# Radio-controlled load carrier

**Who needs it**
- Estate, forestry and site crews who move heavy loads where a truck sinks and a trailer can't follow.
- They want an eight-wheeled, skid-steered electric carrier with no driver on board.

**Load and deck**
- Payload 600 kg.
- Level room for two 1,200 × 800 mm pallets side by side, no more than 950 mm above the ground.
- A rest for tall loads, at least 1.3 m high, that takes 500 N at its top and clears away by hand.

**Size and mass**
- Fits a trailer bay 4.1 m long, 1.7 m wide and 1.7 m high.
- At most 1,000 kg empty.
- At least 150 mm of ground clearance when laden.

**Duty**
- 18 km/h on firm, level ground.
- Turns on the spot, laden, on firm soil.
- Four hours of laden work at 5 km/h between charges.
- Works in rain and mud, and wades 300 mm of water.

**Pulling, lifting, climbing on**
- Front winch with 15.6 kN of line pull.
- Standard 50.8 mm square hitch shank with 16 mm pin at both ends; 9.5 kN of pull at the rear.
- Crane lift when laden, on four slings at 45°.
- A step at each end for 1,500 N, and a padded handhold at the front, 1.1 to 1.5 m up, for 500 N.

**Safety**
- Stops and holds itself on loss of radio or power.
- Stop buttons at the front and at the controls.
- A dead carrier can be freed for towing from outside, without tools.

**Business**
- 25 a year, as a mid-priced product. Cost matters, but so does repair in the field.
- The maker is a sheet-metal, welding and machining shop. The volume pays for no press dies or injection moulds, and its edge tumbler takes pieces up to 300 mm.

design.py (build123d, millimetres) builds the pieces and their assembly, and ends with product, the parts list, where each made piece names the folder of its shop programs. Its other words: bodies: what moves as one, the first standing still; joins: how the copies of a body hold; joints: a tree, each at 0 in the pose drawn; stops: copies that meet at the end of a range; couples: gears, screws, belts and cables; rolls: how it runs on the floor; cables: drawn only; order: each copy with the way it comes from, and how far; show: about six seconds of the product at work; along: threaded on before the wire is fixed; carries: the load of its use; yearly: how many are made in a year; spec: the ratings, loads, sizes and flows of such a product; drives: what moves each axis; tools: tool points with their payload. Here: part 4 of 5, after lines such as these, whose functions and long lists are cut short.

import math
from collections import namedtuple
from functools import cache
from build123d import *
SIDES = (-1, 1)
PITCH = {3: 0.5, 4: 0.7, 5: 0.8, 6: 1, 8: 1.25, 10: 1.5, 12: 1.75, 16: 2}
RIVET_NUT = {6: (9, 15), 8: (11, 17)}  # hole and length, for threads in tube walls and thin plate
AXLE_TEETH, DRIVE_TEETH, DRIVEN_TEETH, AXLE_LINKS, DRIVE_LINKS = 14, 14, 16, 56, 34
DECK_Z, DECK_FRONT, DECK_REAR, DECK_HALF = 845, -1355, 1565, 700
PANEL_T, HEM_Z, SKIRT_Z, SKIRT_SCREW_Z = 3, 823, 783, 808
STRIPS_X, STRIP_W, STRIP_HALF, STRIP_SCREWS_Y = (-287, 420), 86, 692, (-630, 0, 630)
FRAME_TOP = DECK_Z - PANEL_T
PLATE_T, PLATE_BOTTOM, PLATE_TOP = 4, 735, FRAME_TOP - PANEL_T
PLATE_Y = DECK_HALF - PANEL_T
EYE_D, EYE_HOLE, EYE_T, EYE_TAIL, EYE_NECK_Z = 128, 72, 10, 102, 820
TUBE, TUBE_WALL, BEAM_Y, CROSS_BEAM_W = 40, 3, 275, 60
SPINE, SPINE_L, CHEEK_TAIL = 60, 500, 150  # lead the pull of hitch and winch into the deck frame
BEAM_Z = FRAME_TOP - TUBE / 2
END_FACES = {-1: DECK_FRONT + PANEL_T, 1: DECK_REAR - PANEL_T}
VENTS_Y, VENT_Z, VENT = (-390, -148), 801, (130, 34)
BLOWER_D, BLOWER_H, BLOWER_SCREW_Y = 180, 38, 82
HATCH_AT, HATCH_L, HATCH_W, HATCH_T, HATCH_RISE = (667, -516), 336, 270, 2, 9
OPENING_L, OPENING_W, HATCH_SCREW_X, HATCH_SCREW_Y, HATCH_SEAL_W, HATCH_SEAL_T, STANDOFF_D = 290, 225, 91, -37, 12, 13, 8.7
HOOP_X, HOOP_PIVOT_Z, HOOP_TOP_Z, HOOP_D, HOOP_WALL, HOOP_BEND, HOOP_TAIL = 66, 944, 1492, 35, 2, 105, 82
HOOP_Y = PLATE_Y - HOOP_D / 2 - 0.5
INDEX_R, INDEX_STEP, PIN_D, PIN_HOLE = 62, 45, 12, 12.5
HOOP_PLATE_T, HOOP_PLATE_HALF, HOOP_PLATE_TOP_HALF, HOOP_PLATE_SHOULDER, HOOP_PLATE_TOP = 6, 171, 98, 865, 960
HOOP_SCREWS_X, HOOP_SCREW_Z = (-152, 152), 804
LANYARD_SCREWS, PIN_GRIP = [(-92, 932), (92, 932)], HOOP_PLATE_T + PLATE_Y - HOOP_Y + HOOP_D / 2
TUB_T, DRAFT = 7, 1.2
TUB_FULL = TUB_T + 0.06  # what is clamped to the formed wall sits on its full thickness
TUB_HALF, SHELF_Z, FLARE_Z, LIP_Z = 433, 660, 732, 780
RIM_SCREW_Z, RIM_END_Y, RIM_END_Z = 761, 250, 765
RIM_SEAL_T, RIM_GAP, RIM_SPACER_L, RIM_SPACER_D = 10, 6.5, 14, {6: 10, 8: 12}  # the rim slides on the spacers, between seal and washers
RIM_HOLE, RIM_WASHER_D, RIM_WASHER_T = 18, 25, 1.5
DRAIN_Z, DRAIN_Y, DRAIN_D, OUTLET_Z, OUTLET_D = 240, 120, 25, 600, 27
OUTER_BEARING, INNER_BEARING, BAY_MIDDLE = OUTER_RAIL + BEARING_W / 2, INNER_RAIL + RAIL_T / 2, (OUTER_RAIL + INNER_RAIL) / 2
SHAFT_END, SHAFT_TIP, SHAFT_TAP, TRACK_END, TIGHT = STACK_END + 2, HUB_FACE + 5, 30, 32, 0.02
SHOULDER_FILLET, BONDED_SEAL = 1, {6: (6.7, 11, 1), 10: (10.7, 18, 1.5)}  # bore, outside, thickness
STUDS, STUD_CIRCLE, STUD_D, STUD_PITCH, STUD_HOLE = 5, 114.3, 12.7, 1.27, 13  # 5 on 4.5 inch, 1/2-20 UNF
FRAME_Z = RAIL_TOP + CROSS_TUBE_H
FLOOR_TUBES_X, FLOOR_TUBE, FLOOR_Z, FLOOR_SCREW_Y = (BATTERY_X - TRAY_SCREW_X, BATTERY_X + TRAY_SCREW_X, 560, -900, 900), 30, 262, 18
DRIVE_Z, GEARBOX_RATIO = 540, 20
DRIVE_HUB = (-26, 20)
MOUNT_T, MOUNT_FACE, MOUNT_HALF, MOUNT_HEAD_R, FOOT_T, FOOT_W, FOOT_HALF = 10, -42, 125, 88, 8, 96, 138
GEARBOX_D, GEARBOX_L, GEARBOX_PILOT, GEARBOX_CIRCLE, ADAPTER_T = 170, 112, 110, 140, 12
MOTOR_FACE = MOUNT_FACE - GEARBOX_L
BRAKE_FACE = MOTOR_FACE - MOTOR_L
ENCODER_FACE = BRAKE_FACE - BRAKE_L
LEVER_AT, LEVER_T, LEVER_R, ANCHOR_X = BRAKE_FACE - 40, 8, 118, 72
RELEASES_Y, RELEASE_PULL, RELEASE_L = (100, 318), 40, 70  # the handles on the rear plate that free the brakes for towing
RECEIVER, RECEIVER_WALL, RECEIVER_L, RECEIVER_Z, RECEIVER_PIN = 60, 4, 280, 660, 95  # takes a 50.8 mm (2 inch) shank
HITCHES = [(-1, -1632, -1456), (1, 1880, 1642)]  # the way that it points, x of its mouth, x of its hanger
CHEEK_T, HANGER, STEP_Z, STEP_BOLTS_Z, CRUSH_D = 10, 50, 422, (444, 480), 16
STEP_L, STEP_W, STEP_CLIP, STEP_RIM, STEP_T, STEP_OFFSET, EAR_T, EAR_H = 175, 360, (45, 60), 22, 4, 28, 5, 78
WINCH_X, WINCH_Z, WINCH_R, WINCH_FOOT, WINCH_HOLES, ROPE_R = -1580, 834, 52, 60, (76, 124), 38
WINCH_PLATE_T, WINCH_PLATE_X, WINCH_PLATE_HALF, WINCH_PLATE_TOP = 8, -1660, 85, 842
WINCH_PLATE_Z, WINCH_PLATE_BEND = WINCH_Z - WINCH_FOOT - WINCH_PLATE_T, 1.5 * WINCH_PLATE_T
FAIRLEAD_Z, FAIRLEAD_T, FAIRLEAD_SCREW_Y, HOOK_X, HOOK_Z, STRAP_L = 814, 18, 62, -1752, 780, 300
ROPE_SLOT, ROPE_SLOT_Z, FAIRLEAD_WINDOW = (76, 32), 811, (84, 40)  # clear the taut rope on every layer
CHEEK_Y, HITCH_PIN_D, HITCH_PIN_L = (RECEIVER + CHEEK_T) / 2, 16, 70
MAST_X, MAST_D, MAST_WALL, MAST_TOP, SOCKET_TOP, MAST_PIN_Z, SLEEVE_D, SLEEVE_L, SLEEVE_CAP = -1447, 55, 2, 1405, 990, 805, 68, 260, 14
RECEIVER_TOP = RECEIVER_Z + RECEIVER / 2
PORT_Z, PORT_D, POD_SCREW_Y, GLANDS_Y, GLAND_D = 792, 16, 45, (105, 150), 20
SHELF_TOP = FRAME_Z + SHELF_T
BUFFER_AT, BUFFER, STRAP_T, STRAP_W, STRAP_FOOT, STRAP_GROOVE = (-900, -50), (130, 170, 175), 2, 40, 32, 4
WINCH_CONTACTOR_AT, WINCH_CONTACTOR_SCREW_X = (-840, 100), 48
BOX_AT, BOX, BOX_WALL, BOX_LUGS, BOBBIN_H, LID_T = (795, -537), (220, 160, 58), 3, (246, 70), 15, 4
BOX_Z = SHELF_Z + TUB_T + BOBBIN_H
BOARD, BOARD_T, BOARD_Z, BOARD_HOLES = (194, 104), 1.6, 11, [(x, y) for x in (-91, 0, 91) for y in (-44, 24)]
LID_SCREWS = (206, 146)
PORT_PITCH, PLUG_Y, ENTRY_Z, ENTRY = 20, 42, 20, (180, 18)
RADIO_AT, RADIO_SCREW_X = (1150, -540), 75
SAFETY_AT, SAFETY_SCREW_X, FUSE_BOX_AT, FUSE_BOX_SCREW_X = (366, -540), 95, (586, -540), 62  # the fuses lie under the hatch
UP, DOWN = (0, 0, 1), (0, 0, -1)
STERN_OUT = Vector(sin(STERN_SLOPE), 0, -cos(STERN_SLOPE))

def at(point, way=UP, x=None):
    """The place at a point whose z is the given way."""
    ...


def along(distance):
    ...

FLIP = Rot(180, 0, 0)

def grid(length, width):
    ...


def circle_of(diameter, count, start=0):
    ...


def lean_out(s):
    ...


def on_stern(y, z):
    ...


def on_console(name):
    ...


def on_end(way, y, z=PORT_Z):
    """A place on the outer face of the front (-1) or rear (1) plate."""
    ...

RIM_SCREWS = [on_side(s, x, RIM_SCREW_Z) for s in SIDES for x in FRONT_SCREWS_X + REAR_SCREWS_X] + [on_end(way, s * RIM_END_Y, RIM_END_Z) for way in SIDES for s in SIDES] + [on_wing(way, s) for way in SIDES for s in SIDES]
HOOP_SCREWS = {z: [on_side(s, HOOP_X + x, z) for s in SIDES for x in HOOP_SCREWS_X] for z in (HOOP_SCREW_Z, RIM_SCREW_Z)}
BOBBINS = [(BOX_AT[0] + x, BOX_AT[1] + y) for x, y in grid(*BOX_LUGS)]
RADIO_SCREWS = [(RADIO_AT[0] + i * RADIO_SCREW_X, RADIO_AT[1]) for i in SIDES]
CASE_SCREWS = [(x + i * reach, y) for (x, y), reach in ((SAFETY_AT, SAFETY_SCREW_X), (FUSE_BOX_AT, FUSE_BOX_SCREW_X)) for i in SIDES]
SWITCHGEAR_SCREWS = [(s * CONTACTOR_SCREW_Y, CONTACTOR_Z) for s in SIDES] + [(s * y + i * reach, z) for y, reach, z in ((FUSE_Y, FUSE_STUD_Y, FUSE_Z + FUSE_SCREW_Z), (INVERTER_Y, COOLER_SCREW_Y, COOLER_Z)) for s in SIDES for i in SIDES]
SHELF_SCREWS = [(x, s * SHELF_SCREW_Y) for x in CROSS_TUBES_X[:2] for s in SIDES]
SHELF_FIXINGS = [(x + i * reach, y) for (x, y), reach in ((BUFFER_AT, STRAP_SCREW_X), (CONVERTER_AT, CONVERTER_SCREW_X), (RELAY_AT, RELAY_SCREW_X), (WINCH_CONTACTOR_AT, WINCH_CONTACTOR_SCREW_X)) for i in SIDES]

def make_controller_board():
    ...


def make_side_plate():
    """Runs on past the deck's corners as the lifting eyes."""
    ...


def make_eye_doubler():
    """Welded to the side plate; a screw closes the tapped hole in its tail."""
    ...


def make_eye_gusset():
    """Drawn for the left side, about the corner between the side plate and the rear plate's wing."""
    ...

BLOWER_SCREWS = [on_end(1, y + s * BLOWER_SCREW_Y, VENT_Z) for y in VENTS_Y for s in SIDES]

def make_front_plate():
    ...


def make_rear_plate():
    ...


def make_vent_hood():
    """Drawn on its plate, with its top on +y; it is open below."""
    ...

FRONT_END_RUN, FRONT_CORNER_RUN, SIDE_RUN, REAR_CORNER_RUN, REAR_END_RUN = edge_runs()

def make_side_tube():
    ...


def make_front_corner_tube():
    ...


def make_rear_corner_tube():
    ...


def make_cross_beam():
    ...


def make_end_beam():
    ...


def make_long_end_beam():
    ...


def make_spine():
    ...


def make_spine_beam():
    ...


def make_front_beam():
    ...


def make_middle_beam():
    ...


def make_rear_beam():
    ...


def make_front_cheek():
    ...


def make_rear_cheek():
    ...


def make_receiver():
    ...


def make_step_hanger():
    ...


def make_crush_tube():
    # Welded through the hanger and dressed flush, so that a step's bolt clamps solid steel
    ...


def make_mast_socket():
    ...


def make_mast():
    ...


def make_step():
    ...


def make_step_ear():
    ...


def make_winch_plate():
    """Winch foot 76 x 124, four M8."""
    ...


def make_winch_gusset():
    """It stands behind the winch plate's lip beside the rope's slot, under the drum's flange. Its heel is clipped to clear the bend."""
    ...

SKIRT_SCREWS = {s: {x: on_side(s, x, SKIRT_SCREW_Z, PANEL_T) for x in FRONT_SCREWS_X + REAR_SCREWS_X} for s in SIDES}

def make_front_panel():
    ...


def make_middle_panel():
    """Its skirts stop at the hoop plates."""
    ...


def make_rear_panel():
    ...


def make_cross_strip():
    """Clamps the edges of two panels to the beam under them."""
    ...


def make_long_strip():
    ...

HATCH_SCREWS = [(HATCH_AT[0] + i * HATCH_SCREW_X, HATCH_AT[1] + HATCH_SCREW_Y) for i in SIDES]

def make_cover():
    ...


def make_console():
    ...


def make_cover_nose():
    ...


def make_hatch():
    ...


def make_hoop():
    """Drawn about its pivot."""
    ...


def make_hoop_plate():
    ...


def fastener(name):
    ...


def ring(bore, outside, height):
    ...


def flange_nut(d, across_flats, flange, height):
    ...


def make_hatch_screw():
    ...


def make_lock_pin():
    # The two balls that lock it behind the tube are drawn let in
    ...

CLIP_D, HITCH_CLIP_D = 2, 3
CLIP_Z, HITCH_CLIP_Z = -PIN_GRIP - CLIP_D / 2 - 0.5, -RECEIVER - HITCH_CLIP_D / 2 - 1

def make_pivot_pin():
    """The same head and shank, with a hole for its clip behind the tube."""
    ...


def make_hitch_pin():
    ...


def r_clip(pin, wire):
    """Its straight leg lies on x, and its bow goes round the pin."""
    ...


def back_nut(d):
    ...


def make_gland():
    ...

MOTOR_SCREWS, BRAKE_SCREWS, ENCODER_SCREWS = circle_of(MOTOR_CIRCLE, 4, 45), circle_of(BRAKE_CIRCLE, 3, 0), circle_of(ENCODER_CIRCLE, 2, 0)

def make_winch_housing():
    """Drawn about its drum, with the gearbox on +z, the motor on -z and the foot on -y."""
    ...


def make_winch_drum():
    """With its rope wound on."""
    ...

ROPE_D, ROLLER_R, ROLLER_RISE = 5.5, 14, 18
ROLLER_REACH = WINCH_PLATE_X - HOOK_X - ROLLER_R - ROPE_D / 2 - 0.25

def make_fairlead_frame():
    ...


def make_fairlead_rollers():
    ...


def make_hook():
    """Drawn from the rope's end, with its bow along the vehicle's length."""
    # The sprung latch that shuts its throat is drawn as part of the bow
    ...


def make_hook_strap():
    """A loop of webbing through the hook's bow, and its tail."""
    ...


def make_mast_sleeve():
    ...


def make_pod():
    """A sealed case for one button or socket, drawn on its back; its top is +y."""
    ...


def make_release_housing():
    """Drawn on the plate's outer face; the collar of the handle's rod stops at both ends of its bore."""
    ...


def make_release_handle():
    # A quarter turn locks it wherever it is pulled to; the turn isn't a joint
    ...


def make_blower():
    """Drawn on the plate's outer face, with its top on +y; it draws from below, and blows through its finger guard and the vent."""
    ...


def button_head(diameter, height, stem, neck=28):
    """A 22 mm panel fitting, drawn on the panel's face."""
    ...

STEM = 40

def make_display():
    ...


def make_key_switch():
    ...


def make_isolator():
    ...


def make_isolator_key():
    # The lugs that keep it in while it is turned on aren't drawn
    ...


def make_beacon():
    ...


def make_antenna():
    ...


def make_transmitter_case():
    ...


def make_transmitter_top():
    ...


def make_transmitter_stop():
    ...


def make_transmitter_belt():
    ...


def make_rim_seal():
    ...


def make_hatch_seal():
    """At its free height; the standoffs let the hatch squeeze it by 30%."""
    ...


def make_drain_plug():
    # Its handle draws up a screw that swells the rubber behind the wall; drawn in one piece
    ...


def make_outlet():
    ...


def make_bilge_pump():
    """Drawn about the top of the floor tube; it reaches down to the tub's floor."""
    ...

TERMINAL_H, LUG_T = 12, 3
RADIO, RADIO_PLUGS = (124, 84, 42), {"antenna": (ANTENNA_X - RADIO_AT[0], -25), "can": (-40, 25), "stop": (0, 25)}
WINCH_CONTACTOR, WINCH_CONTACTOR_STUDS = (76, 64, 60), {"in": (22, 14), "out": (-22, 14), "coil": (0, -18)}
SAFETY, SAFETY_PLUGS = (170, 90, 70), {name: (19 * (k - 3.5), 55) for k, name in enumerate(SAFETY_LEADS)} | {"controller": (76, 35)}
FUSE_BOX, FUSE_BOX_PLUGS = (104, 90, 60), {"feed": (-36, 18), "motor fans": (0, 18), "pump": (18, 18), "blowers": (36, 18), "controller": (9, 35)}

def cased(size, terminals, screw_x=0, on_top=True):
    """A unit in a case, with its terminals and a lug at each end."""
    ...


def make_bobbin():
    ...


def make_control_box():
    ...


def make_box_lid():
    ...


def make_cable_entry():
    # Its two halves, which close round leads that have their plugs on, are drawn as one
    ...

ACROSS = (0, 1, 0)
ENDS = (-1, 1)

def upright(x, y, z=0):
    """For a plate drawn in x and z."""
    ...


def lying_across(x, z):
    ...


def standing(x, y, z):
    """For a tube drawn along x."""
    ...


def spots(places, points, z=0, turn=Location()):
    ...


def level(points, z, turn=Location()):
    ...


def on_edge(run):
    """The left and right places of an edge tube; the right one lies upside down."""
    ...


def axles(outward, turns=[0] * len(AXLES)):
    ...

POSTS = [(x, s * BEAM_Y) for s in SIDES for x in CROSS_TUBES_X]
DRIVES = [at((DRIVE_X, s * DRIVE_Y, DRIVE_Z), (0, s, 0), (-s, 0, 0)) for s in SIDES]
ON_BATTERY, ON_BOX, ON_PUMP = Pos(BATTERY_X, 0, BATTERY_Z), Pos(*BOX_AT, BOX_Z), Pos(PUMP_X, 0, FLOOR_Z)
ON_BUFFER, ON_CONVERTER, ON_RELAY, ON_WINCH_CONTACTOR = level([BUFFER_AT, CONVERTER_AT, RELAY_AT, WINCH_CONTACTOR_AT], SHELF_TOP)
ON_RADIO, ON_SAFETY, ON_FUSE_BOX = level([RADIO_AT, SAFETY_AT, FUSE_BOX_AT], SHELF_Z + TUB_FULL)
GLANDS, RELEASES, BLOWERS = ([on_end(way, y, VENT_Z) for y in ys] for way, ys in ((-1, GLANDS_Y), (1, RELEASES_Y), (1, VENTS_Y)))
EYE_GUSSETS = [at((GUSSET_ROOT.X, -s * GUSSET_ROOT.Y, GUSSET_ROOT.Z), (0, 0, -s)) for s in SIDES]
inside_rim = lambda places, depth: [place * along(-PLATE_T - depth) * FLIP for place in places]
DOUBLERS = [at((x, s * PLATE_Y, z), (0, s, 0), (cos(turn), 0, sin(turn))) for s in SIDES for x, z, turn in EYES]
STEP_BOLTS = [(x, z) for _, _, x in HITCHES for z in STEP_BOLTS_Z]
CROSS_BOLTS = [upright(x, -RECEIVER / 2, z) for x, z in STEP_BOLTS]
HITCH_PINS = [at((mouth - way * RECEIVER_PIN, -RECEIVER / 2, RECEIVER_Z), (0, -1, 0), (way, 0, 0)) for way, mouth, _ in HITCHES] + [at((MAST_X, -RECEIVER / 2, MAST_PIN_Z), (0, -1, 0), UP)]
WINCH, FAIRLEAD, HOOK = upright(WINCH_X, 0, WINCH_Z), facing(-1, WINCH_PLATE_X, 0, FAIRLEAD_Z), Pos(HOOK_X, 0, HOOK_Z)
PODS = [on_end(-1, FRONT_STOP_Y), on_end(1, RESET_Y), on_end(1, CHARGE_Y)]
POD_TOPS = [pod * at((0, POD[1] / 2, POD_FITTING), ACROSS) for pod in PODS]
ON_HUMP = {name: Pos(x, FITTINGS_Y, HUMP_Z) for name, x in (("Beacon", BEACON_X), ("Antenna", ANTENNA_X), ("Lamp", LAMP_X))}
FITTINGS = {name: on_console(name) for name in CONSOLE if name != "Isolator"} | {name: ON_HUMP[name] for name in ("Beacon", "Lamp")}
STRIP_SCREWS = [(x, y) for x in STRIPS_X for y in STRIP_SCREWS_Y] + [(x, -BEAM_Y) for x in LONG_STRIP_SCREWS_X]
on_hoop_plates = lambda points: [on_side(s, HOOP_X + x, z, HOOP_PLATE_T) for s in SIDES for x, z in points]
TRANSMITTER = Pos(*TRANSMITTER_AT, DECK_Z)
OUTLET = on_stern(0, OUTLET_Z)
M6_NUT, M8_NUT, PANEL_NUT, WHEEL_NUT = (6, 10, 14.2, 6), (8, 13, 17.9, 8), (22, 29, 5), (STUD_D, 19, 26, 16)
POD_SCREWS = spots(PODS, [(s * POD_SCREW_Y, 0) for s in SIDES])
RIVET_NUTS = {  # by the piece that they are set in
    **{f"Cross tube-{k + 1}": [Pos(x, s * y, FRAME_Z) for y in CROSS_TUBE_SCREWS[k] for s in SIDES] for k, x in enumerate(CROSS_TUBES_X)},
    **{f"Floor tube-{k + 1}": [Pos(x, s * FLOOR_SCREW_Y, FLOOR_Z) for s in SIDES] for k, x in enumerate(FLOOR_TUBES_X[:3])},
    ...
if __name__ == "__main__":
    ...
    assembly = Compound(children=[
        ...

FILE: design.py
        ON_WINCH_CONTACTOR * cased(WINCH_CONTACTOR, WINCH_CONTACTOR_STUDS, WINCH_CONTACTOR_SCREW_X),  # Winch contactor-1
        *[place * fastener("Shelf screw") for place in level(SHELF_SCREWS, SHELF_TOP)],  # Shelf screw
        *[place * fastener("Fixing screw") for place in level(SHELF_FIXINGS[:2], SHELF_TOP + STRAP_T) + level(SHELF_FIXINGS[2:], SHELF_TOP + LUG_T)],  # Fixing screw
        *[place * flange_nut(*M6_NUT) for place in level(SHELF_FIXINGS, FRAME_Z, FLIP)],  # Fixing nut
        ON_PUMP * make_bilge_pump(),  # Bilge pump-1
        *[Pos(FLOOR_TUBES_X[2], s * FLOOR_SCREW_Y, FLOOR_Z + 4) * fastener("Pump screw") for s in SIDES],  # Pump screw
        OUTLET * make_outlet(),  # Bilge outlet-1
        OUTLET * along(-TUB_FULL) * FLIP * ring(OUTLET_D - 1, 40, 8),  # Outlet nut-1
        *[on_stern(s * DRAIN_Y, DRAIN_Z) * make_drain_plug() for s in SIDES],  # Drain plug
        *[place * make_bobbin() for place in level(BOBBINS, SHELF_Z + TUB_T)],  # Rubber mount
        ON_BOX * make_control_box(),  # Control box-1
        *[place * fastener("Box screw") for place in level(BOBBINS, BOX_Z + BOX_WALL)],  # Box screw
        ON_BOX * along(BOARD_Z) * make_controller_board(),  # Controller board-1
        *[place * fastener("Board screw") for place in spots([ON_BOX], BOARD_HOLES, BOARD_Z + BOARD_T)],  # Board screw
        ON_BOX * at((0, BOX[1] / 2, ENTRY_Z), ACROSS) * make_cable_entry(),  # Cable entry-1
        ON_BOX * along(BOX[2]) * make_box_lid(),  # Box lid-1
        *[place * fastener("Lid screw") for place in spots([ON_BOX], grid(*LID_SCREWS), BOX[2] + LID_T)],  # Lid screw
        ON_RADIO * cased(RADIO, RADIO_PLUGS, RADIO_SCREW_X),  # Radio receiver-1
        *[place * fastener("Radio screw") for place in level(RADIO_SCREWS, SHELF_Z + TUB_FULL + LUG_T)],  # Radio screw
        ON_SAFETY * cased(SAFETY, SAFETY_PLUGS, SAFETY_SCREW_X, on_top=False),  # Safety relay-1
        ON_FUSE_BOX * cased(FUSE_BOX, FUSE_BOX_PLUGS, FUSE_BOX_SCREW_X, on_top=False),  # Fuse box-1
        *[place * fastener("Case screw") for place in level(CASE_SCREWS, SHELF_Z + TUB_FULL + LUG_T)],  # Case screw
        *[place * flange_nut(*M6_NUT) for place in level(BOBBINS + RADIO_SCREWS + CASE_SCREWS, SHELF_Z, FLIP)],  # Shelf nut
        *[upright(0, s * (PLATE_Y - PLATE_T / 2) + PLATE_T / 2) * make_side_plate() for s in SIDES],  # Side plate
        *[place * make_eye_doubler() for place in DOUBLERS],  # Eye doubler
        *[place * fastener("Eye screw") for place in spots(DOUBLERS, [(EYE_TAIL, 0)], EYE_T)],  # Eye screw
        *[place * make_eye_gusset() for place in EYE_GUSSETS],  # Eye gusset
        Location() * make_front_plate(),  # Front plate-1
        Location() * make_rear_plate(),  # Rear plate-1
        *[on_end(way, y, VENT_Z) * make_vent_hood() for way in ENDS for y in VENTS_Y],  # Vent hood
        *[place * make_blower() for place in BLOWERS],  # Blower
        *[place * fastener("Blower screw") for place in BLOWER_SCREWS],  # Blower screw
        *[place * make_release_housing() for place in RELEASES],  # Release housing
        *[place * make_release_handle() for place in RELEASES],  # Release handle
        *[place * back_nut(PORT_D) for place in inside_rim(RELEASES, 0)],  # Release nut
        *[place * make_side_tube() for place in on_edge(SIDE_RUN)],  # Side tube
        *[place * make_front_corner_tube() for place in on_edge(FRONT_CORNER_RUN)],  # Front corner tube
        *[place * make_rear_corner_tube() for place in on_edge(REAR_CORNER_RUN)],  # Rear corner tube
        *[lying_across(x, BEAM_Z) * make_cross_beam() for x in STRIPS_X],  # Cross beam
        *[place * make_long_end_beam() for place in on_edge(FRONT_END_RUN)],  # Long end beam
        *[place * make_end_beam() for place in on_edge(REAR_END_RUN)],  # End beam
        *[at((x - way * PLATE_T, 0, FRAME_TOP - SPINE / 2), UP, (way, 0, 0)) * make_spine() for way, x in END_FACES.items()],  # Spine
        *[lying_across(x - way * (PLATE_T + SPINE_L + CROSS_BEAM_W / 2), BEAM_Z) * make_spine_beam() for way, x in END_FACES.items()],  # Spine beam
        *[Pos(0, s * BEAM_Y, BEAM_Z) * make_front_beam() for s in SIDES],  # Front beam
        *[Pos(0, s * BEAM_Y, BEAM_Z) * make_middle_beam() for s in SIDES],  # Middle beam
        *[Pos(0, s * BEAM_Y, BEAM_Z) * make_rear_beam() for s in SIDES],  # Rear beam
        *[place * fastener("Deck screw") for place in level(POSTS, FRAME_TOP - TUBE + TUBE_WALL)],  # Deck screw
        Location() * make_rim_seal(),  # Rim seal-1
        *[place * fastener("Rim screw") for place in RIM_SCREWS],  # Rim screw
        *[place * ring(6.4, RIM_SPACER_D[6], RIM_SPACER_L) for place in inside_rim(RIM_SCREWS, 0)],  # Rim spacer
        *[place * ring(6.4, RIM_WASHER_D, RIM_WASHER_T) for place in inside_rim(RIM_SCREWS, RIM_SPACER_L)],  # Rim washer
        *[place * flange_nut(*M6_NUT) for place in inside_rim(RIM_SCREWS, RIM_SPACER_L + RIM_WASHER_T)],  # Rim nut
        *[upright(0, s * CHEEK_Y) * make_front_cheek() for s in SIDES],  # Front cheek
        *[upright(0, s * CHEEK_Y) * make_rear_cheek() for s in SIDES],  # Rear cheek
        *[at((mouth, 0, RECEIVER_Z), UP, (way, 0, 0)) * make_receiver() for way, mouth, _ in HITCHES],  # Receiver
        *[place * make_hitch_pin() for place in HITCH_PINS],  # Hitch pin
        *[place * along(HITCH_CLIP_Z) * r_clip(HITCH_PIN_D, HITCH_CLIP_D) for place in HITCH_PINS],  # Hitch clip
        *[standing(x, 0, STEP_Z) * make_step_hanger() for _, _, x in HITCHES],  # Step hanger
        *[upright(x, 0, z) * make_crush_tube() for x, z in STEP_BOLTS],  # Crush tube
        *[Pos(x + way * STEP_OFFSET, 0, STEP_Z) * make_step() for way, _, x in HITCHES],  # Step
        *[upright(x, s * (HANGER + EAR_T) / 2, STEP_Z) * make_step_ear() for _, _, x in HITCHES for s in SIDES],  # Step ear
        *[place * fastener("Cross bolt") for place in CROSS_BOLTS],  # Cross bolt
        *[place * along(-RECEIVER) * FLIP * fastener("Cross nut") for place in CROSS_BOLTS],  # Cross nut
        standing(MAST_X, 0, RECEIVER_TOP) * make_mast_socket(),  # Mast socket-1
        Pos(MAST_X, 0, RECEIVER_TOP) * make_mast(),  # Mast-1
        Pos(MAST_X, 0, MAST_TOP) * make_mast_sleeve(),  # Mast sleeve-1
        Location() * make_winch_plate(),  # Winch plate-1
        *[upright(WINCH_PLATE_X + WINCH_PLATE_T, s * (ROPE_SLOT[0] + WINCH_PLATE_T) / 2, WINCH_Z - WINCH_FOOT) * make_winch_gusset() for s in SIDES],  # Winch gusset
        WINCH * make_winch_housing(),  # Winch housing-1
        WINCH * make_winch_drum(),  # Winch drum-1
        *[place * fastener("Winch bolt") for place in spots([Pos(WINCH_X, 0, WINCH_PLATE_Z)], grid(*WINCH_HOLES), 0, FLIP)],  # Winch bolt
        FAIRLEAD * make_fairlead_frame(),  # Fairlead frame-1
        FAIRLEAD * make_fairlead_rollers(),  # Fairlead rollers-1
        *[place * fastener("Fairlead screw") for place in spots([FAIRLEAD], [(s * FAIRLEAD_SCREW_Y, 0) for s in SIDES], FAIRLEAD_T)],  # Fairlead screw
        HOOK * make_hook(),  # Hook-1
        HOOK * make_hook_strap(),  # Hook strap-1
        *[place * make_gland() for place in GLANDS],  # Gland
        *[place * back_nut(GLAND_D) for place in inside_rim(GLANDS, 0)],  # Gland nut
        PODS[0] * make_pod(),  # Stop pod-1
        PODS[1] * make_pod(),  # Reset pod-1
        PODS[2] * make_pod(),  # Charge pod-1
        POD_TOPS[0] * button_head(40, 34, STEM),  # Front stop-1
        POD_TOPS[1] * button_head(30, 24, STEM),  # Reset button-1
        POD_TOPS[2] * button_head(44, 20, STEM, 40),  # Charge socket-1
        *[place * along(4) * fastener("Pod screw") for place in POD_SCREWS],  # Pod screw
        Location() * make_front_panel(),  # Front panel-1
        Location() * make_middle_panel(),  # Middle panel-1
        Location() * make_rear_panel(),  # Rear panel-1
        Location() * make_cover(),  # Cover-1
        Location() * make_console(),  # Console-1
        Location() * make_cover_nose(),  # Cover nose-1
        *[place * fastener("Skirt screw") for s in SIDES for place in SKIRT_SCREWS[s].values()],  # Skirt screw
        *[Pos(x, 0, DECK_Z) * make_cross_strip() for x in STRIPS_X],  # Cross strip
        Pos(0, -BEAM_Y, DECK_Z) * make_long_strip(),  # Long strip-1
        *[place * fastener("Strip screw") for place in level(STRIP_SCREWS, DECK_Z + PANEL_T)],  # Strip screw
        *[place * ring(6, STANDOFF_D, PANEL_T + HATCH_RISE) for place in level(HATCH_SCREWS, FRAME_TOP)],  # Standoff
        Pos(*HATCH_AT, DECK_Z + HATCH_RISE + 1.5 - HATCH_SEAL_T) * make_hatch_seal(),  # Hatch seal-1
        Pos(*HATCH_AT, DECK_Z) * make_hatch(),  # Hatch-1
        *[place * ring(*BONDED_SEAL[6]) for place in level(HATCH_SCREWS, DECK_Z + HATCH_RISE + HATCH_T)],  # Hatch washer
        *[place * make_hatch_screw() for place in level(HATCH_SCREWS, DECK_Z + HATCH_RISE + HATCH_T + BONDED_SEAL[6][2])],  # Hatch screw
        FITTINGS["Display"] * make_display(),  # Display-1
        FITTINGS["Mode button"] * button_head(30, 14, STEM, 30),  # Mode button-1
        FITTINGS["Key switch"] * make_key_switch(),  # Key switch-1
        FITTINGS["Console stop"] * button_head(40, 34, STEM),  # Console stop-1
        FITTINGS["Beacon"] * make_beacon(),  # Beacon-1
        FITTINGS["Lamp"] * button_head(30, 26, STEM, 30),  # Lamp-1
        on_console("Isolator") * make_isolator(),  # Isolator-1
        on_console("Isolator") * make_isolator_key(),  # Isolator key-1
        *[place * ring(*PANEL_NUT) for place in [fitting * along(-PANEL_T) * FLIP for fitting in FITTINGS.values()] + [on_console("Isolator")]],  # Panel nut
        ON_HUMP["Antenna"] * make_antenna(),  # Antenna-1
        ON_HUMP["Antenna"] * along(-PANEL_T) * FLIP * fastener("Antenna nut"),  # Antenna nut-1
        *[upright(HOOP_X, s * (PLATE_Y + HOOP_PLATE_T / 2)) * make_hoop_plate() for s in SIDES],  # Hoop plate
        *[place * along(HOOP_PLATE_T) * fastener("Hoop screw") for place in HOOP_SCREWS[HOOP_SCREW_Z]],  # Hoop screw
        *[place * along(HOOP_PLATE_T) * fastener("Long hoop screw") for place in HOOP_SCREWS[RIM_SCREW_Z]],  # Long hoop screw
        *[place * ring(8.4, RIM_SPACER_D[8], RIM_SPACER_L) for place in inside_rim(HOOP_SCREWS[RIM_SCREW_Z], 0)],  # Hoop spacer
        *[place * ring(8.4, RIM_WASHER_D, RIM_WASHER_T) for place in inside_rim(HOOP_SCREWS[RIM_SCREW_Z], RIM_SPACER_L)],  # Hoop washer
        *[place * flange_nut(*M8_NUT) for z, depth in ((HOOP_SCREW_Z, 0), (RIM_SCREW_Z, RIM_SPACER_L + RIM_WASHER_T)) for place in inside_rim(HOOP_SCREWS[z], depth)],  # Hoop nut
        *[place * fastener("Lanyard screw") for place in on_hoop_plates(LANYARD_SCREWS)],  # Lanyard screw
        Pos(HOOP_X, 0, HOOP_PIVOT_Z) * make_hoop(),  # Hoop-1
        *[place * make_pivot_pin() for place in on_hoop_plates([(0, HOOP_PIVOT_Z)])],  # Pivot pin
        *[place * along(CLIP_Z) * r_clip(PIN_D, CLIP_D) for place in on_hoop_plates([(0, HOOP_PIVOT_Z)])],  # Pin clip
        *[place * make_lock_pin() for place in on_hoop_plates([(0, HOOP_PIVOT_Z - INDEX_R)])],  # Lock pin
        TRANSMITTER * make_transmitter_case(),  # Transmitter case-1
        TRANSMITTER * make_transmitter_top(),  # Transmitter top-1
        TRANSMITTER * make_transmitter_stop(),  # Transmitter stop-1
        TRANSMITTER * make_transmitter_belt(),  # Transmitter belt-1
    ])


# ---------------------------------------------------------------- product

STEEL, MILD, SHEET, BAR = "structural steel S355", "mild steel S235", "aluminium 5052-H32", "aluminium 6061-T6"
NAVY, BLACK, WHITE, ORANGE, GREY, RED = "#262b3a paint", "#17181c paint", "#eceef6 paint", "#f0500f paint", "#454a55 paint", "#c8202c plastic"
DARK, ALLOY, ZINC, RUBBER = "#1c1d20 plastic", "aluminium", "zinc steel", "black rubber"
MADE = [
    ("HDPE", "#161618 plastic", ["Tub"]),
    ("HDPE", "white plastic", ["Slider", "Wear strip"]),
    ("foam", RUBBER, ["Gasket"]),
    ("FR4", "green plastic", ["Controller board"]),
    ("alloy steel 42CrMo4", "blackened steel", ["Axle shaft"]),
    ("steel C45", "blackened steel", ["Front sprocket", "Sprocket", "Rear sprocket", "Drive sprocket"]),
    (STEEL, "blackened steel", ["Hub"]),
    (STEEL, ZINC, ["End washer", "Slider plate", "Battery clamp"]),
    (MILD, ZINC, ["Battery strap"]),
    (MILD, BLACK, ["Battery tray"]),
    (STEEL, NAVY, ["Front plate", "Rear plate"]),
    (MILD, NAVY, ["Vent hood", "Hoop"]),
    (STEEL, BLACK, ["Rail", "Inner rail", "Bearing ring", "Wall boss", "Cross tube", "Floor tube", "Drive bar", "Jack lug", "Post", "Post cap", "Bridge", "Mount plate", "Mount foot", "Mount gusset", "Step", "Step ear", "Mast"]),
    (STEEL, NAVY, ["Side plate", "Eye doubler", "Eye gusset", "Side tube", "Cross beam", "End beam", "Front beam", "Middle beam", "Rear beam", "Spine", "Spine beam", "Front cheek", "Rear cheek", "Receiver", "Step hanger", "Crush tube", "Winch plate", "Mast socket", "Hoop plate"]),
    (BAR, ALLOY, ["Bearing flange", "Bearing housing", "Heat spreader"]),
    (SHEET, ALLOY, ["Chain guard", "Front shelf"]),
    (SHEET, WHITE, ["Front panel", "Middle panel", "Rear panel"]),
    (SHEET, ORANGE, ["Cover", "Console", "Cover nose", "Hatch"]),
    (SHEET, GREY, ["Cross strip", "Long strip"]),
    (STEEL, BLACK, ["Rail tie"]),
    (STEEL, NAVY, ["Long end beam", "Front corner tube", "Rear corner tube"]),
    (STEEL, BLACK, ["Post brace"]),
    (STEEL, NAVY, ["Winch gusset"]),
]


def thread(male, d, z0, z1, points=((0, 0),), pitch=None):
    return [{"male": male, "d": d, "pitch": pitch or PITCH[d], "from": [x, y, z0], "to": [x, y, z1]} for x, y in points]


def bought(name, finish, grams, threads=None, material=None):
    return {"bought": name, "finish": finish, "grams": grams} | ({"threads": threads} if threads else {}) | ({"material": material} if material else {})


WHEEL = "tubeless wheel: 24x12-9 tyre on a 9x9 steel rim, 5 on 114.3, with valve"
BEARING, FLOATING = "sealed spherical roller bearing BS2-2209-2RS, 45x85x28", "sealed spherical roller bearing BS2-2208-2RS, 40x80x28"
GEARBOX = "planetary gearbox 20:1, oil-filled, 1700 N m, output DIN 5480 W45x2x30x21"
MOTOR = "permanent-magnet motor 48 V 5 kW, 12 kW peak, 26 N m, 85 N m peak, 4000 rpm, IP67, with winding sensor, and cooling fan 12 V 24 W with thermostat"
BRAKE, ENCODER = "spring-applied brake 60 N m, 48 V 50 W, with release lever and its switch", "absolute sine-cosine encoder 5 V for a shaft's end, with its magnet"
RELEASE_UNIT = "twist-lock T-handle with Bowden cable, 40 mm stroke"
WINCH_UNIT, FAIRLEAD_UNIT = "winch with gear motor 12 V 1.1 kW, 15.6 kN, planetary 150:1 with load brake, 15 m of 5.5 mm rope", "roller fairlead"
HOOK_UNIT, BOX_UNIT, RADIO_UNIT = "winch hook 20 kN with strap", "die-cast enclosure IP67 220x160x62", "waist radio transmitter with two joysticks, start, stop and belt"
STOP_UNIT, RESET_UNIT, CHARGE_UNIT = "emergency stop, two break contacts, 12 V 2 A, in a sealed case", "reset button, two make contacts, 12 V 2 A, in a sealed case", "charging socket 58 V 30 A with cap, in a sealed case"
ISOLATOR_UNIT = "battery isolator switch 48 V 500 A with key"
STEM_THREAD = thread(True, 22, 0, -20, pitch=1.5)
BOUGHT = {
    "Tyre": bought(WHEEL, "#2b2d33 rubber", 9500, material="rubber"),
    "Rim": bought(WHEEL, "#0e0e10 paint", 3600, material="steel"),
    "Valve": bought(WHEEL, "chrome", 15),
    "Hub cap": bought("snap-on hub cap 64", DARK, 40, material="PP"),
    "Wheel stud": bought("knurled wheel stud 1/2-20 UNF x 34", ZINC, 45, thread(True, STUD_D, 0, 22, pitch=STUD_PITCH), "steel"),
    "Wheel nut": bought("flanged wheel nut 1/2-20 UNF", "blackened steel", 28, thread(False, STUD_D, 0, WHEEL_NUT[3], pitch=STUD_PITCH), "steel"),
    "Shaft seal": bought("radial shaft seal 52x68x8 NBR with dust lip", RUBBER, 18, material="rubber NBR"),
    "Bearing outer ring": bought(BEARING, "steel", 270),
    "Bearing inner ring": bought(BEARING, "steel", 390),
    "Floating outer ring": bought(FLOATING, "steel", 240),
    "Floating inner ring": bought(FLOATING, "steel", 330),
    "Axle chain": bought("roller chain ANSI 100 super series, 56 links", "blackened steel", 7500),
    "Drive chain": bought("roller chain ANSI 100 super series, 34 links", "blackened steel", 4550),
    "Wall washer": bought("sealing washer 8.4x25x2, stainless with bonded EPDM", "stainless steel", 4, material="stainless steel 304"),
    "Flange washer": bought("bonded seal M10, 10.7x18x1.5", ZINC, 2, material="steel"),
    "Hatch washer": bought("bonded seal M6, 6.7x11x1", "stainless steel", 0.4, material="stainless steel 304"),
    "Rivet nut": bought("thin-head rivet nut M6, 9x15", ZINC, 4, thread(False, 6, -5, -RIVET_NUT[6][1]), "steel"),
    "Post nut": bought("thin-head rivet nut M8, 11x17", ZINC, 6, thread(False, 8, -6, -RIVET_NUT[8][1]), "steel"),
    "Rim spacer": bought("spacer 6.4x10x14, stainless", "stainless steel", 5, material="stainless steel 304"),
    "Hoop spacer": bought("spacer 8.4x12x14, stainless", "stainless steel", 6, material="stainless steel 304"),
    "Rim washer": bought("penny washer 6.4x25x1.5, stainless", "stainless steel", 5, material="stainless steel 304"),
    "Hoop washer": bought("penny washer 8.4x25x1.5, stainless", "stainless steel", 5, material="stainless steel 304"),
    "Hoop nut": bought("flange lock nut DIN 6926 M8", ZINC, 8, thread(False, 8, 0, M8_NUT[3]), "steel"),
    "Foot washer": {"bought": "ISO7089 M10"},
    "Gearbox case": bought(GEARBOX, "#5a6470 paint", 10200, thread(False, 10, MOUNT_FACE, MOUNT_FACE - 20, circle_of(GEARBOX_CIRCLE, 6))),
    "Gearbox output": bought(GEARBOX, "steel", 4600, thread(False, 12, DRIVE_HUB[1] - 2, DRIVE_HUB[1] - 2 - SHAFT_TAP)),
    "Gearbox input": bought(GEARBOX, "steel", 400),
    "Motor stator": bought(MOTOR, ALLOY, 14200, thread(False, 8, MOTOR_FACE, MOTOR_FACE - 22, MOTOR_SCREWS) + thread(False, 8, BRAKE_FACE, BRAKE_FACE + 20, BRAKE_SCREWS)),
    "Motor rotor": bought(MOTOR, "steel", 6000, thread(False, 6, ENCODER_FACE + 4, ENCODER_FACE + 18)),
    "Brake body": bought(BRAKE, BLACK, 4800, thread(False, 4, ENCODER_FACE, ENCODER_FACE + 12, ENCODER_SCREWS)),
    "Brake disc": bought(BRAKE, "steel", 500),
    "Brake lever": bought(BRAKE, ZINC, 220),
    "Release housing": bought(RELEASE_UNIT, ZINC, 80, thread(True, PORT_D, 0, -20, pitch=1.5)),
    "Release handle": bought(RELEASE_UNIT, RED, 50),
    "Release nut": bought("lock nut M16x1.5", ZINC, 5, thread(False, PORT_D, 0, 4, pitch=1.5), "steel"),
    "Encoder body": bought(ENCODER, DARK, 90),
    "Encoder disc": bought(ENCODER, "steel", 15, thread(True, 6, ENCODER_FACE + 4, ENCODER_FACE + 14)),
    "Battery": bought("lithium iron phosphate battery 51.2 V 280 Ah with BMS, protection and thermistors", "#3d4a5c paint", 110000),
    "Inverter": bought("motor inverter 48 V 350 A peak, CAN, with two-channel safe torque off, sine-cosine input and brake output", DARK, 4200),
    "Contactor": bought("main contactor 48 V 500 A with precharge and mirror contact, 12 V coil", DARK, 900),
    "Main fuse": bought("fuse 300 A 80 V in a covered holder", DARK, 350),
    "Feed fuse": bought("fuse 20 A 80 V in a covered holder", DARK, 320),
    "Cooler": bought("heat sink 0.15 K/W with fan 12 V 6 W and thermostat", ALLOY, 550),
    "Blower": bought("flat radial blower 12 V 40 W, 150 m3/h, IP68, with finger guard and thermostat", DARK, 750, thread(False, 6, -PLATE_T, -PLATE_T - 12, [(s * BLOWER_SCREW_Y, 0) for s in SIDES])),
    "Buffer battery": bought("AGM battery 12 V 30 Ah with terminal fuses of 200 A and 40 A", "#30343a plastic", 9500),
    "Converter": bought("DC-DC converter 48 V to 13.8 V 30 A, fused", ALLOY, 1500),
    "Winch relay": bought("reversing winch relay 12 V 250 A", DARK, 600),
    "Winch contactor": bought("contactor 12 V 250 A with mirror contact", DARK, 450),
    "Safety relay": bought("safety relay 12 V, PL e, two channels, force-guided contacts, monitored start and feedback loop, in a sealed case", "#e0c020 plastic", 600),
    "Fuse box": bought("sealed blade-fuse box 12 V 30 A with snap lid, fuses of 5, 7.5, 7.5 and 10 A", DARK, 250),
    "Bilge pump": bought("bilge pump 12 V 40 W with float switch", RED, 450),
    "Bilge outlet": bought("through-hull fitting with gasket for 19 mm hose", DARK, 30, thread(True, OUTLET_D - 1, 0, -22, pitch=1.5), "PA6"),
    "Outlet nut": bought("back nut M26x1.5", DARK, 8, thread(False, OUTLET_D - 1, 0, 8, pitch=1.5), "PA6"),
    "Drain plug": bought("expanding drain plug 25", RUBBER, 30, material="rubber EPDM"),
    "Rubber mount": bought("anti-vibration mount 20x15, M6 stud and insert", RUBBER, 18, thread(True, 6, 0, -18) + thread(False, 6, BOBBIN_H, BOBBIN_H - 7)),
    "Control box": bought(BOX_UNIT, ALLOY, 720, thread(False, 4, BOX[2], BOX[2] - 12, grid(*LID_SCREWS)) + thread(False, 3, BOARD_Z, BOARD_Z - 8, BOARD_HOLES), "aluminium A380"),

    "Box lid": bought("lid with gasket for the " + BOX_UNIT, ALLOY, 310, material="aluminium A380"),
    "Cable entry": bought("split cable entry grommet, 9 ways", RUBBER, 45, material="rubber EPDM"),
    "Radio receiver": bought("radio control receiver 12 V, CAN, with two stop contacts and a start contact", "#e0a020 plastic", 500),
    **{name: bought("flange lock nut DIN 6926 M6", ZINC, 4, thread(False, 6, 0, M6_NUT[3]), "steel") for name in ("Shelf nut", "Fixing nut", "Rim nut")},
    "Rim seal": bought("EPDM sponge strip 34x10, self-adhesive", RUBBER, 450, material="foam"),
    "Hatch seal": bought("soft EPDM sponge strip 12x13, self-adhesive", RUBBER, 25, material="foam"),
    "Battery pad": bought("EPDM sponge strip 24x6, self-adhesive", RUBBER, 3, material="foam"),
    "Mast sleeve": bought("foam grip for 55 mm tube", RUBBER, 90, material="foam"),
    "Winch housing": bought(WINCH_UNIT, BLACK, 7500, [{"male": False, "d": 8, "pitch": PITCH[8], "from": [x, -WINCH_FOOT, z], "to": [x, 19 - WINCH_FOOT, z]} for x, z in grid(*WINCH_HOLES)]),
    "Winch drum": bought(WINCH_UNIT, ALLOY, 3200),
    "Fairlead frame": bought(FAIRLEAD_UNIT, "#c23040 paint", 400),
    "Fairlead rollers": bought(FAIRLEAD_UNIT, ZINC, 900),
    "Hook": bought(HOOK_UNIT, "blackened steel", 220),
    "Hook strap": bought(HOOK_UNIT, "#d81f4e plastic", 25, material="webbing"),
    "Gland": bought("cable gland M20x1.5 for 8 to 13 mm", DARK, 12, thread(True, GLAND_D, 0, -10, pitch=1.5), "PA6"),
    "Gland nut": bought("gland lock nut M20x1.5", "nickel", 5, thread(False, GLAND_D, 0, 4, pitch=1.5), "brass"),
    "Stop pod": bought(STOP_UNIT, DARK, 110),
    "Front stop": bought(STOP_UNIT, RED, 60),
    "Reset pod": bought(RESET_UNIT, DARK, 110),
    "Reset button": bought(RESET_UNIT, "#1f9a6a plastic", 40),
    "Charge pod": bought(CHARGE_UNIT, DARK, 110),
    "Charge socket": bought(CHARGE_UNIT, "#6a6e75 plastic", 120),
    "Standoff": {"bought": "STANDOFF M6x12"},
    "Hatch screw": bought("coin-slot screw M6x12, stainless", "stainless steel", 20, thread(True, 6, 0, -12), "stainless steel 304"),
    "Display": bought("CAN display 12 V 2 W for a 22 mm hole", DARK, 120, STEM_THREAD),
    "Mode button": bought("push button 22 mm, 12 V 2 A", DARK, 40, STEM_THREAD),
    "Key switch": bought("key switch 22 mm, 12 V 5 A", DARK, 70, STEM_THREAD),
    "Console stop": bought("emergency stop 22 mm, two break contacts, 12 V 2 A", "#7a1418 plastic", 60, STEM_THREAD),
    "Beacon": bought("flashing beacon with buzzer 22 mm, 12 V 3 W", DARK, 60, STEM_THREAD),
    "Lamp": bought("amber status lamp 22 mm, 12 V 1 W", "#d8741a plastic", 35, STEM_THREAD),
    "Isolator": bought(ISOLATOR_UNIT, DARK, 350, thread(True, 22, 0, 14, pitch=1.5)),
    "Isolator key": bought(ISOLATOR_UNIT, "#7a1418 plastic", 20),
    "Panel nut": bought("panel nut M22x1.5", DARK, 4, thread(False, 22, 0, PANEL_NUT[2], pitch=1.5), "PA6"),
    "Antenna": bought("whip antenna 868 MHz", DARK, 35, thread(True, 10, 0, -14, pitch=0.75)),
    "Pin clip": bought("R-clip 2 mm for a 12 mm pin", "stainless steel", 3, material="stainless spring steel 301"),
    "Hitch pin": bought("clevis pin 16x70 with cross hole", ZINC, 125, material="steel"),
    "Hitch clip": bought("R-clip 3 mm for a 16 mm pin", ZINC, 8, material="spring steel"),
    "Pivot pin": bought("hitch pin 12x42 with cross hole, stainless, with plastic knob", "#2c2f38 plastic", 75, material="stainless steel 304"),
    "Lock pin": bought("ball-lock pin 12x42, stainless, quick release, with plastic knob", "#2c2f38 plastic", 75, material="stainless steel 304"),
    "Transmitter case": bought(RADIO_UNIT, "#f5a318 plastic", 1100),
    "Transmitter top": bought(RADIO_UNIT, "#30333a plastic", 450),
    "Transmitter stop": bought(RADIO_UNIT, RED, 20),
    "Transmitter belt": bought(RADIO_UNIT, DARK, 150),
}


def copies(name, numbers):
    return [f"{name}-{n}" for n in (range(1, numbers + 1) if isinstance(numbers, int) else numbers)]


def share(name, k, each):
    """The k-th set of copies, counted from 0."""
    return copies(name, range(k * each + 1, (k + 1) * each + 1))


def joined(how, first, others):
    return [[first, other, how] for other in others]


SIDE_NAMES = ("left", "right")
WHEELS = [f"{side} wheel {axle}" for side in SIDE_NAMES for axle in range(1, 5)]
SPROCKETS = [name for k in range(2) for name in (f"Front sprocket-{k + 1}", *share("Sprocket", k, 2), f"Rear sprocket-{k + 1}")]
TURNING = ("Axle shaft", "Hub", "Bearing inner ring", "Floating inner ring", "End washer", "End bolt", "Rim", "Tyre", "Valve", "Hub cap")

bodies = {"hull": []}
for k, wheel in enumerate(WHEELS):
    bodies[wheel] = [f"{name}-{k + 1}" for name in TURNING] + [SPROCKETS[k]] + share("Wheel stud", k, STUDS) + share("Wheel nut", k, STUDS)
for n, side in enumerate(SIDE_NAMES, 1):
    bodies[f"{side} output"] = [f"Gearbox output-{n}", f"Drive sprocket-{n}", f"End washer-{n + 8}", f"End bolt-{n + 8}"]
    bodies[f"{side} rotor"] = [f"{name}-{n}" for name in ("Motor rotor", "Gearbox input", "Brake disc", "Encoder disc")]
    bodies[f"{side} brake lever"], bodies[f"{side} brake release"] = [f"Brake lever-{n}"], [f"Release handle-{n}"]
    bodies[f"{side} pivot pin"] = [f"Pivot pin-{n}", f"Pin clip-{n}"]
    bodies[f"{side} lock pin"] = [f"Lock pin-{n}"]
PINNED = ("front hitch pin", "rear hitch pin", "mast pin")
bodies |= {name: [f"Hitch pin-{n}", f"Hitch clip-{n}"] for n, name in enumerate(PINNED, 1)}
bodies |= {"hoop": ["Hoop-1"], "drum": ["Winch drum-1"], "hook": ["Hook-1", "Hook strap-1"]}

SET_IN = [host for host, places in RIVET_NUTS.items() for _ in places]


def rivet_nuts(*hosts):
    return [f"Rivet nut-{n}" for n, host in enumerate(SET_IN, 1) if host.startswith(hosts)]


# Screws in tapped holes and rivet nuts get a medium thread locker, which also seals those in the hull's skin; it isn't listed
# Panels and cover are bedded on the frame with thin non-setting butyl tape, which isn't drawn
# Adhesive holds the rim seal and the inner gaskets only until they are squeezed, and isn't listed
joins = joined("weld", "Cover-1", ["Console-1", "Cover nose-1"]) + joined("weld", "Tub-1", copies("Wear strip", 6))
joins += joined("press", "Cover-1", copies("Standoff", 2)) + joined("press", "Tub-1", copies("Drain plug", 2))
joins += [["Hatch seal-1", "Cover-1", "glue"], ["Mast sleeve-1", "Mast-1", "press"], ["Cable entry-1", "Control box-1", "press"], ["Transmitter case-1", "Front panel-1", "rests"]]
joins += joined("weld", "Mast socket-1", ["Receiver-1", "Winch plate-1"]) + [[f"Hitch clip-{n}", f"Hitch pin-{n}", "snap"] for n in (1, 2, 3)]
joins += joined("weld", "Winch plate-1", copies("Winch gusset", 2))
joins += [[f"Rivet nut-{n}", host, "crimp"] for n, host in enumerate(SET_IN, 1)]
for k in range(8):
    n, side = k + 1, k // 4
    joins += [[f"Bearing ring-{n}", f"Rail-{side + 1}", "weld"], [f"Bearing ring-{n + 8}", f"Inner rail-{side + 1}", "weld"], [f"Post-{n}", f"Cross tube-{k % 4 + 1}", "weld"], [f"Post cap-{n}", f"Post-{n}", "weld"]]
    joins += [[f"Hub-{n}", f"Axle shaft-{n}", "weld"], [f"Shaft seal-{n}", f"Bearing flange-{n}", "press"], [f"Hub cap-{n}", f"Hub-{n}", "snap"]]
    joins += joined("press", f"Hub-{n}", share("Wheel stud", k, STUDS)) + [[f"{bearing} inner ring-{n}", f"Axle shaft-{n}", "press"] for bearing in ("Bearing", "Floating")]
for k in range(2):
    across = copies("Cross tube", 4) + copies("Drive bar", 2) + share("Bridge", k, 3) + share("Rail tie", k, 4)
    joins += joined("weld", f"Rail-{k + 1}", across + share("Wall boss", k, 3)) + joined("weld", f"Inner rail-{k + 1}", across + copies("Floor tube", len(FLOOR_TUBES_X)))
    joins += joined("weld", f"Inner rail-{k + 1}", share("Post brace", k, 2)) + [[*pair, "weld"] for pair in zip(share("Post brace", k, 2), share("Post", k, 4)[1:3])]
for k, end in enumerate(("Front", "Rear")):
    n, end_beams, corner_tubes = k + 1, copies(("Long end beam", "End beam")[k], 2), copies(f"{end} corner tube", 2)
    joins += [[f"Pin clip-{n}", f"Pivot pin-{n}", "snap"], [f"Jack lug-{n}", "Drive bar-2", "weld"], [f"Battery pad-{n}", f"Battery clamp-{n}", "glue"]]
    joins += joined("weld", f"Eye gusset-{n}", [f"Side plate-{n}", "Rear plate-1"]) + joined("weld", f"{end} plate-1", share("Vent hood", k, 2))
    joins += joined("crimp", f"Post-{4 * k + 3}", share("Post nut", k, 2)) + joined("weld", f"Step hanger-{n}", share("Crush tube", k, 2))
    joins += joined("weld", f"Mount plate-{n}", [f"Mount foot-{n}", *share("Mount gusset", k, 2)]) + joined("weld", f"Mount foot-{n}", share("Mount gusset", k, 2))
    joins += joined("weld", f"Side plate-{n}", ["Front plate-1", "Rear plate-1", f"Side tube-{n}", *share("Eye doubler", k, 2)]) + joined("weld", f"Side tube-{n}", copies("Cross beam", 2))
    joins += joined("weld", f"Front beam-{n}", [f"Long end beam-{n}", "Spine beam-1", "Cross beam-1"]) + joined("weld", f"Middle beam-{n}", copies("Cross beam", 2)) + joined("weld", f"Rear beam-{n}", ["Cross beam-2", "Spine beam-2", f"End beam-{n}"])
    joins += joined("weld", f"Spine-{n}", [f"Spine beam-{n}", *copies(f"{end} cheek", 2)]) + [[*pair, "weld"] for pair in zip(copies(f"{end} cheek", 2), end_beams)]
    joins += [[corner, other, "weld"] for corner, *others in zip(corner_tubes, end_beams, copies("Side tube", 2)) for other in others]
    joins += joined("weld", f"{end} plate-1", [f"Spine-{n}", *end_beams, *corner_tubes, *copies(f"{end} cheek", 2)]) + joined("weld", f"Receiver-{n}", [*copies(f"{end} cheek", 2), f"Step hanger-{n}"])
    joins += joined("weld", f"Step-{n}", share("Step ear", k, 2)) + joined("weld", f"Front cheek-{n}", ["Winch plate-1", "Mast socket-1"])

FORWARD = [0, -1, 0]
ROPE_L, HOOP_RANGE, PIN_PULL = 15000, [-98, 97], 60
ROPE_EXIT, ROPE_WOUND, ROPE_BEND = (HOOK_X, 0, FAIRLEAD_Z - ROLLER_RISE), ROPE_R + 3 + ROPE_D / 2, WINCH_PLATE_X - HOOK_X - ROLLER_REACH
hinge = lambda name, point, axis=FORWARD: {"name": name, "type": "hinge", "on": "hull", "moves": name, "at": list(point), "axis": axis}
joints = [hinge(wheel, place.position) for wheel, place in zip(WHEELS, axles(OUTER_BEARING))]
joints += [hinge(f"{side} {part}", (drive * along(z)).position) for side, drive in zip(SIDE_NAMES, DRIVES) for part, z in (("output", MOUNT_FACE), ("rotor", MOTOR_FACE))]
joints += [{"name": f"{side} lock pin", "type": "slide", "on": "hull", "moves": f"{side} lock pin", "at": [HOOP_X, s * PLATE_Y, HOOP_PIVOT_Z - INDEX_R], "axis": [0, s, 0], "range": [0, PIN_PULL], "comes_out": True} for side, s in zip(SIDE_NAMES, SIDES)]
joints += [hinge(f"{side} pivot pin", (HOOP_X, s * PLATE_Y, HOOP_PIVOT_Z)) | {"slack": True} for side, s in zip(SIDE_NAMES, SIDES)]
joints += [hinge(name, place.position) | {"slack": True} for name, place in zip(PINNED, HITCH_PINS)]
LEVER_RATIO, stops = math.degrees(1 / LEVER_R), []
for n, (side, drive, release) in enumerate(zip(SIDE_NAMES, DRIVES, RELEASES), 1):
    name, pair = f"{side} brake release", [f"Release handle-{n}", f"Release housing-{n}"]
    joints += [hinge(f"{side} brake lever", (drive * along(LEVER_AT)).position, [0, 1, 0]) | {"range": [0, RELEASE_PULL * LEVER_RATIO]}]
    joints += [{"name": name, "type": "slide", "on": "hull", "moves": name, "at": list(release.position), "axis": [1, 0, 0], "range": [0, RELEASE_PULL], "holds_by": pair}]
    stops += [{"joint": name, "at": end, "between": pair} for end in (0, RELEASE_PULL)]
joints += [
    hinge("hoop", (HOOP_X, -HOOP_Y, HOOP_PIVOT_Z), [0, 1, 0]) | {"range": HOOP_RANGE, "after": {f"{side} lock pin": PIN_PULL for side in SIDE_NAMES}, "holds_by": ["Lock pin-1", "Hoop-1"]},
    hinge("drum", WINCH.position, [0, 1, 0]),
    {"name": "hook", "type": "cord", "on": "hull", "moves": "hook", "at": list(ROPE_EXIT), "axis": [0, 0, -1], "range": [0, ROPE_L]},  # in use the rope is led away over the ground, not let down
]

couples = [{"follows": "hook", "drive": "drum", "ratio": math.radians(ROPE_R + ROPE_D / 2), "drum": "Winch drum-1"}]  # the full drum's ratio; it falls as the layers run off
for k, side in enumerate(SIDE_NAMES):
    couples += [
        {"follows": f"{side} output", "drive": WHEELS[4 * k + 3], "between": [f"Drive sprocket-{k + 1}", SPROCKETS[4 * k + 3]], "belt": f"Drive chain-{k + 1}"},
        {"follows": f"{side} rotor", "drive": f"{side} output", "ratio": GEARBOX_RATIO, "between": [f"Gearbox input-{k + 1}", f"Gearbox output-{k + 1}"], "unit": True},
        {"follows": f"{side} brake lever", "drive": f"{side} brake release", "ratio": LEVER_RATIO, "cable": True},
    ]
    for axle in (2, 1, 0):
        i = 4 * k + axle
        couples += [{"follows": WHEELS[i], "drive": WHEELS[i + 1], "between": SPROCKETS[i : i + 2], "belt": f"Axle chain-{3 * k + axle + 1}"}]

# The rated torque holds up to 1840 rpm of the motor, and its 5 kW from there to full speed; turning on the spot is a short overload
OVERALL_RATIO, EFFICIENCY = GEARBOX_RATIO * DRIVEN_TEETH / DRIVE_TEETH, 0.92
drives = [{"joint": f"{side} wheel 4", "by": [f"Motor stator-{n}", f"Motor rotor-{n}"], "rated": round(26 * OVERALL_RATIO * EFFICIENCY), "peak": round(85 * OVERALL_RATIO * EFFICIENCY), "speed": round(4000 * 6 / OVERALL_RATIO), "brake": True} for n, side in enumerate(SIDE_NAMES, 1)]
drives += [{"joint": "drum", "by": ["Winch housing-1", "Winch drum-1"], "rated": 180, "peak": 355, "speed": 210, "brake": True}]  # 15.6 kN on the rope's first layer


# ---------------------------------------------------------------- order of assembly

AHEAD, ASTERN = (-1, 0, 0), (1, 0, 0)
LIFT = (0, 0, 800)


def put(names, way=None, travel=100):
    step = {"put": [names] if isinstance(names, str) else names}
    return step | ({"from": list(Vector(way)), "travel": travel} if way else {})


def lowered(names, *moves):
    """Let down into the hull, then moved along these ways in reverse."""
    return put(names) | {"path": [list(Vector(move)) for move in (*moves, LIFT)]}


def group(name, *steps):
    return {"group": name, "steps": list(steps)}


# Each weldment is coated before its rivet nuts, seals and fittings go in; the steps don't show this break
outward = [Vector(0, s, 0) for s in SIDES]
order = [put("Tub-1"), put(copies("Wear strip", 6), UP, 700), put(copies("Drain plug", 2) + ["Bilge outlet-1"], STERN_OUT), put("Outlet nut-1", -STERN_OUT, 300), put("Rim seal-1") | {"in_place": "wound"}]
order += [
    group(
        "lower frame",
        put("Inner rail-1"), put(copies("Floor tube", len(FLOOR_TUBES_X)), outward[1]), put("Inner rail-2", outward[1]), put(copies("Cross tube", 4) + copies("Drive bar", 2) + copies("Bridge", 6), UP, 300),
        *[put(share("Rail tie", k, 4), out, 200) for k, out in enumerate(outward)], put(copies("Rail", 2), DOWN, 300),
        *[step for k, out in enumerate(outward) for step in (put(share("Bearing ring", k, 4) + share("Wall boss", k, 3), out), put(share("Bearing ring", k + 2, 4), -out))],
        put(copies("Jack lug", 2), UP), put(copies("Post", 8), UP, 400), put(copies("Post brace", 4), UP, 400), put(copies("Post cap", 8), UP),
        put(rivet_nuts("Cross tube", "Floor tube"), UP, 600), lowered(copies("Post nut", 4), (30, 0, 0)), *[put(share("Gasket", k, 4), out) for k, out in enumerate(outward)],
    ),
    put("@lower frame", UP, 700),
]
order += [put(share(name, k, 3), lean_out(s), 400) for k, s in enumerate(SIDES) for name in ("Wall washer", "Wall bolt")]

# Each axle gets its flange, seal and bearing on the bench press. One hand holds the sprocket in the bay, and the other slides the axle through it
SPROCKET_DROPS, HOUSING_DROPS = ((5, 0, 0), (-130, 0, 0), (-5, 0, 0), (35, 0, 50)), (-20, -130, -10, 25)  # along x, to where they pass between the cross members and ties
for k in range(8):
    n, out, aside = k + 1, outward[k // 4], (HOUSING_DROPS[k % 4], 0, 0)
    order += [
        lowered(SPROCKETS[k], -8.5 * out, SPROCKET_DROPS[k % 4]),
        group(
            f"axle {n}",
            put(f"Axle shaft-{n}"), put(f"Hub-{n}", out), put(share("Wheel stud", k, STUDS), -out, 450),
            group(f"flange {n}", put(f"Bearing flange-{n}"), put(f"Shaft seal-{n}", out), put(f"Gasket-{n + 8}", -out)),
            put(f"@flange {n}", -out, 250), put([f"Bearing outer ring-{n}", f"Bearing inner ring-{n}"], -out, 250),
        ),
        put(f"@axle {n}", out, 500),
        *[put(share(name, 2 * k + half, 2)) | {"path": [list(60 * out), [150 * way, 0, 0], list(400 * out)]} for half, way in enumerate(ENDS) for name in ("Flange washer", "Flange screw")],
        lowered(f"Bearing housing-{n}", -50 * out, aside), lowered(share("Bearing screw", k, 4), -60 * out, aside), lowered([f"Floating outer ring-{n}", f"Floating inner ring-{n}"], -70 * out, aside),
        lowered(f"End washer-{n}", -40 * out, aside), lowered(f"End bolt-{n}", -60 * out, aside),
    ]
for k in range(6):
    n = k + 1
    order += [
        group(f"tensioner {n}", put(f"Slider plate-{n}"), put(f"Slider-{n}", DOWN), put(share("Slider screw", k, 2), UP), put(share("Slider rod", k, 2), UP), put(share("Rod nut", k, 2), UP, 200)),
        lowered(f"@tensioner {n}", (0, 0, -115), (230, 0, 0)), put(share("Rod nut", k + 6, 2), UP, 500),
    ]
order += [put(copies("Axle chain", 6)) | {"in_place": "opened"}, lowered("Bilge pump-1", (0, 0, 60), (-60, 0, 0)), put(copies("Pump screw", 2), UP, 700)]
for k, out in enumerate(outward):
    n = k + 1
    order += [
        group(
            f"drive {n}",
            put([f"Gearbox case-{n}", f"Gearbox output-{n}", f"Gearbox input-{n}"]), put([f"Motor stator-{n}", f"Motor rotor-{n}"], -out), put(share("Motor screw", k, 4), out, 200),
            put([f"Brake body-{n}", f"Brake disc-{n}", f"Brake lever-{n}"], -out), put(share("Brake screw", k, 3), -out), put([f"Encoder body-{n}", f"Encoder disc-{n}"], -out), put(share("Encoder screw", k, 2), -out),
            group(f"mount {n}", put(f"Mount foot-{n}"), put(f"Mount plate-{n}", UP), put(share("Mount gusset", k, 2), UP, 250)), put(f"@mount {n}", out, 200), put(share("Gearbox bolt", k, 6), out),
            put(f"Drive sprocket-{n}", out), put(f"End washer-{n + 8}", out), put(f"End bolt-{n + 8}", out),
        ),
        put(f"@drive {n}", UP, 500), put(share("Foot washer", k, 4), UP, 500), put(share("Foot bolt", k, 4), UP, 500),
        group(f"jack {n}", put(f"Jack screw-{n}"), put(f"Jack nut-{n}", AHEAD)), lowered(f"@jack {n}", (40, 0, 0)),
    ]
order += [
    put(copies("Drive chain", 2)) | {"in_place": "opened"}, put(copies("Chain guard", 2), UP, 500), put(copies("Guard screw", 8), UP, 500),
    put("Battery tray-1", UP, 700), put(copies("Tray screw", 4), UP, 700), put("Battery-1", UP, 700),
    *[step for n in (1, 2) for step in (group(f"clamp {n}", put(f"Battery clamp-{n}"), put(f"Battery pad-{n}", DOWN)), put(f"@clamp {n}", UP, 500))], put(copies("Clamp screw", 4), UP, 500),
    group("power plate", put("Heat spreader-1"), put(copies("Inverter", 2), ASTERN), put(copies("Inverter screw", 8), ASTERN, 150), put(["Contactor-1", "Main fuse-1", "Feed fuse-1", *copies("Cooler", 2)], AHEAD), put(copies("Switchgear screw", len(SWITCHGEAR_SCREWS)), AHEAD, 150)),
    lowered("@power plate", (10, 0, 0)), lowered(copies("Spreader bolt", 4), (70, 0, 0)),
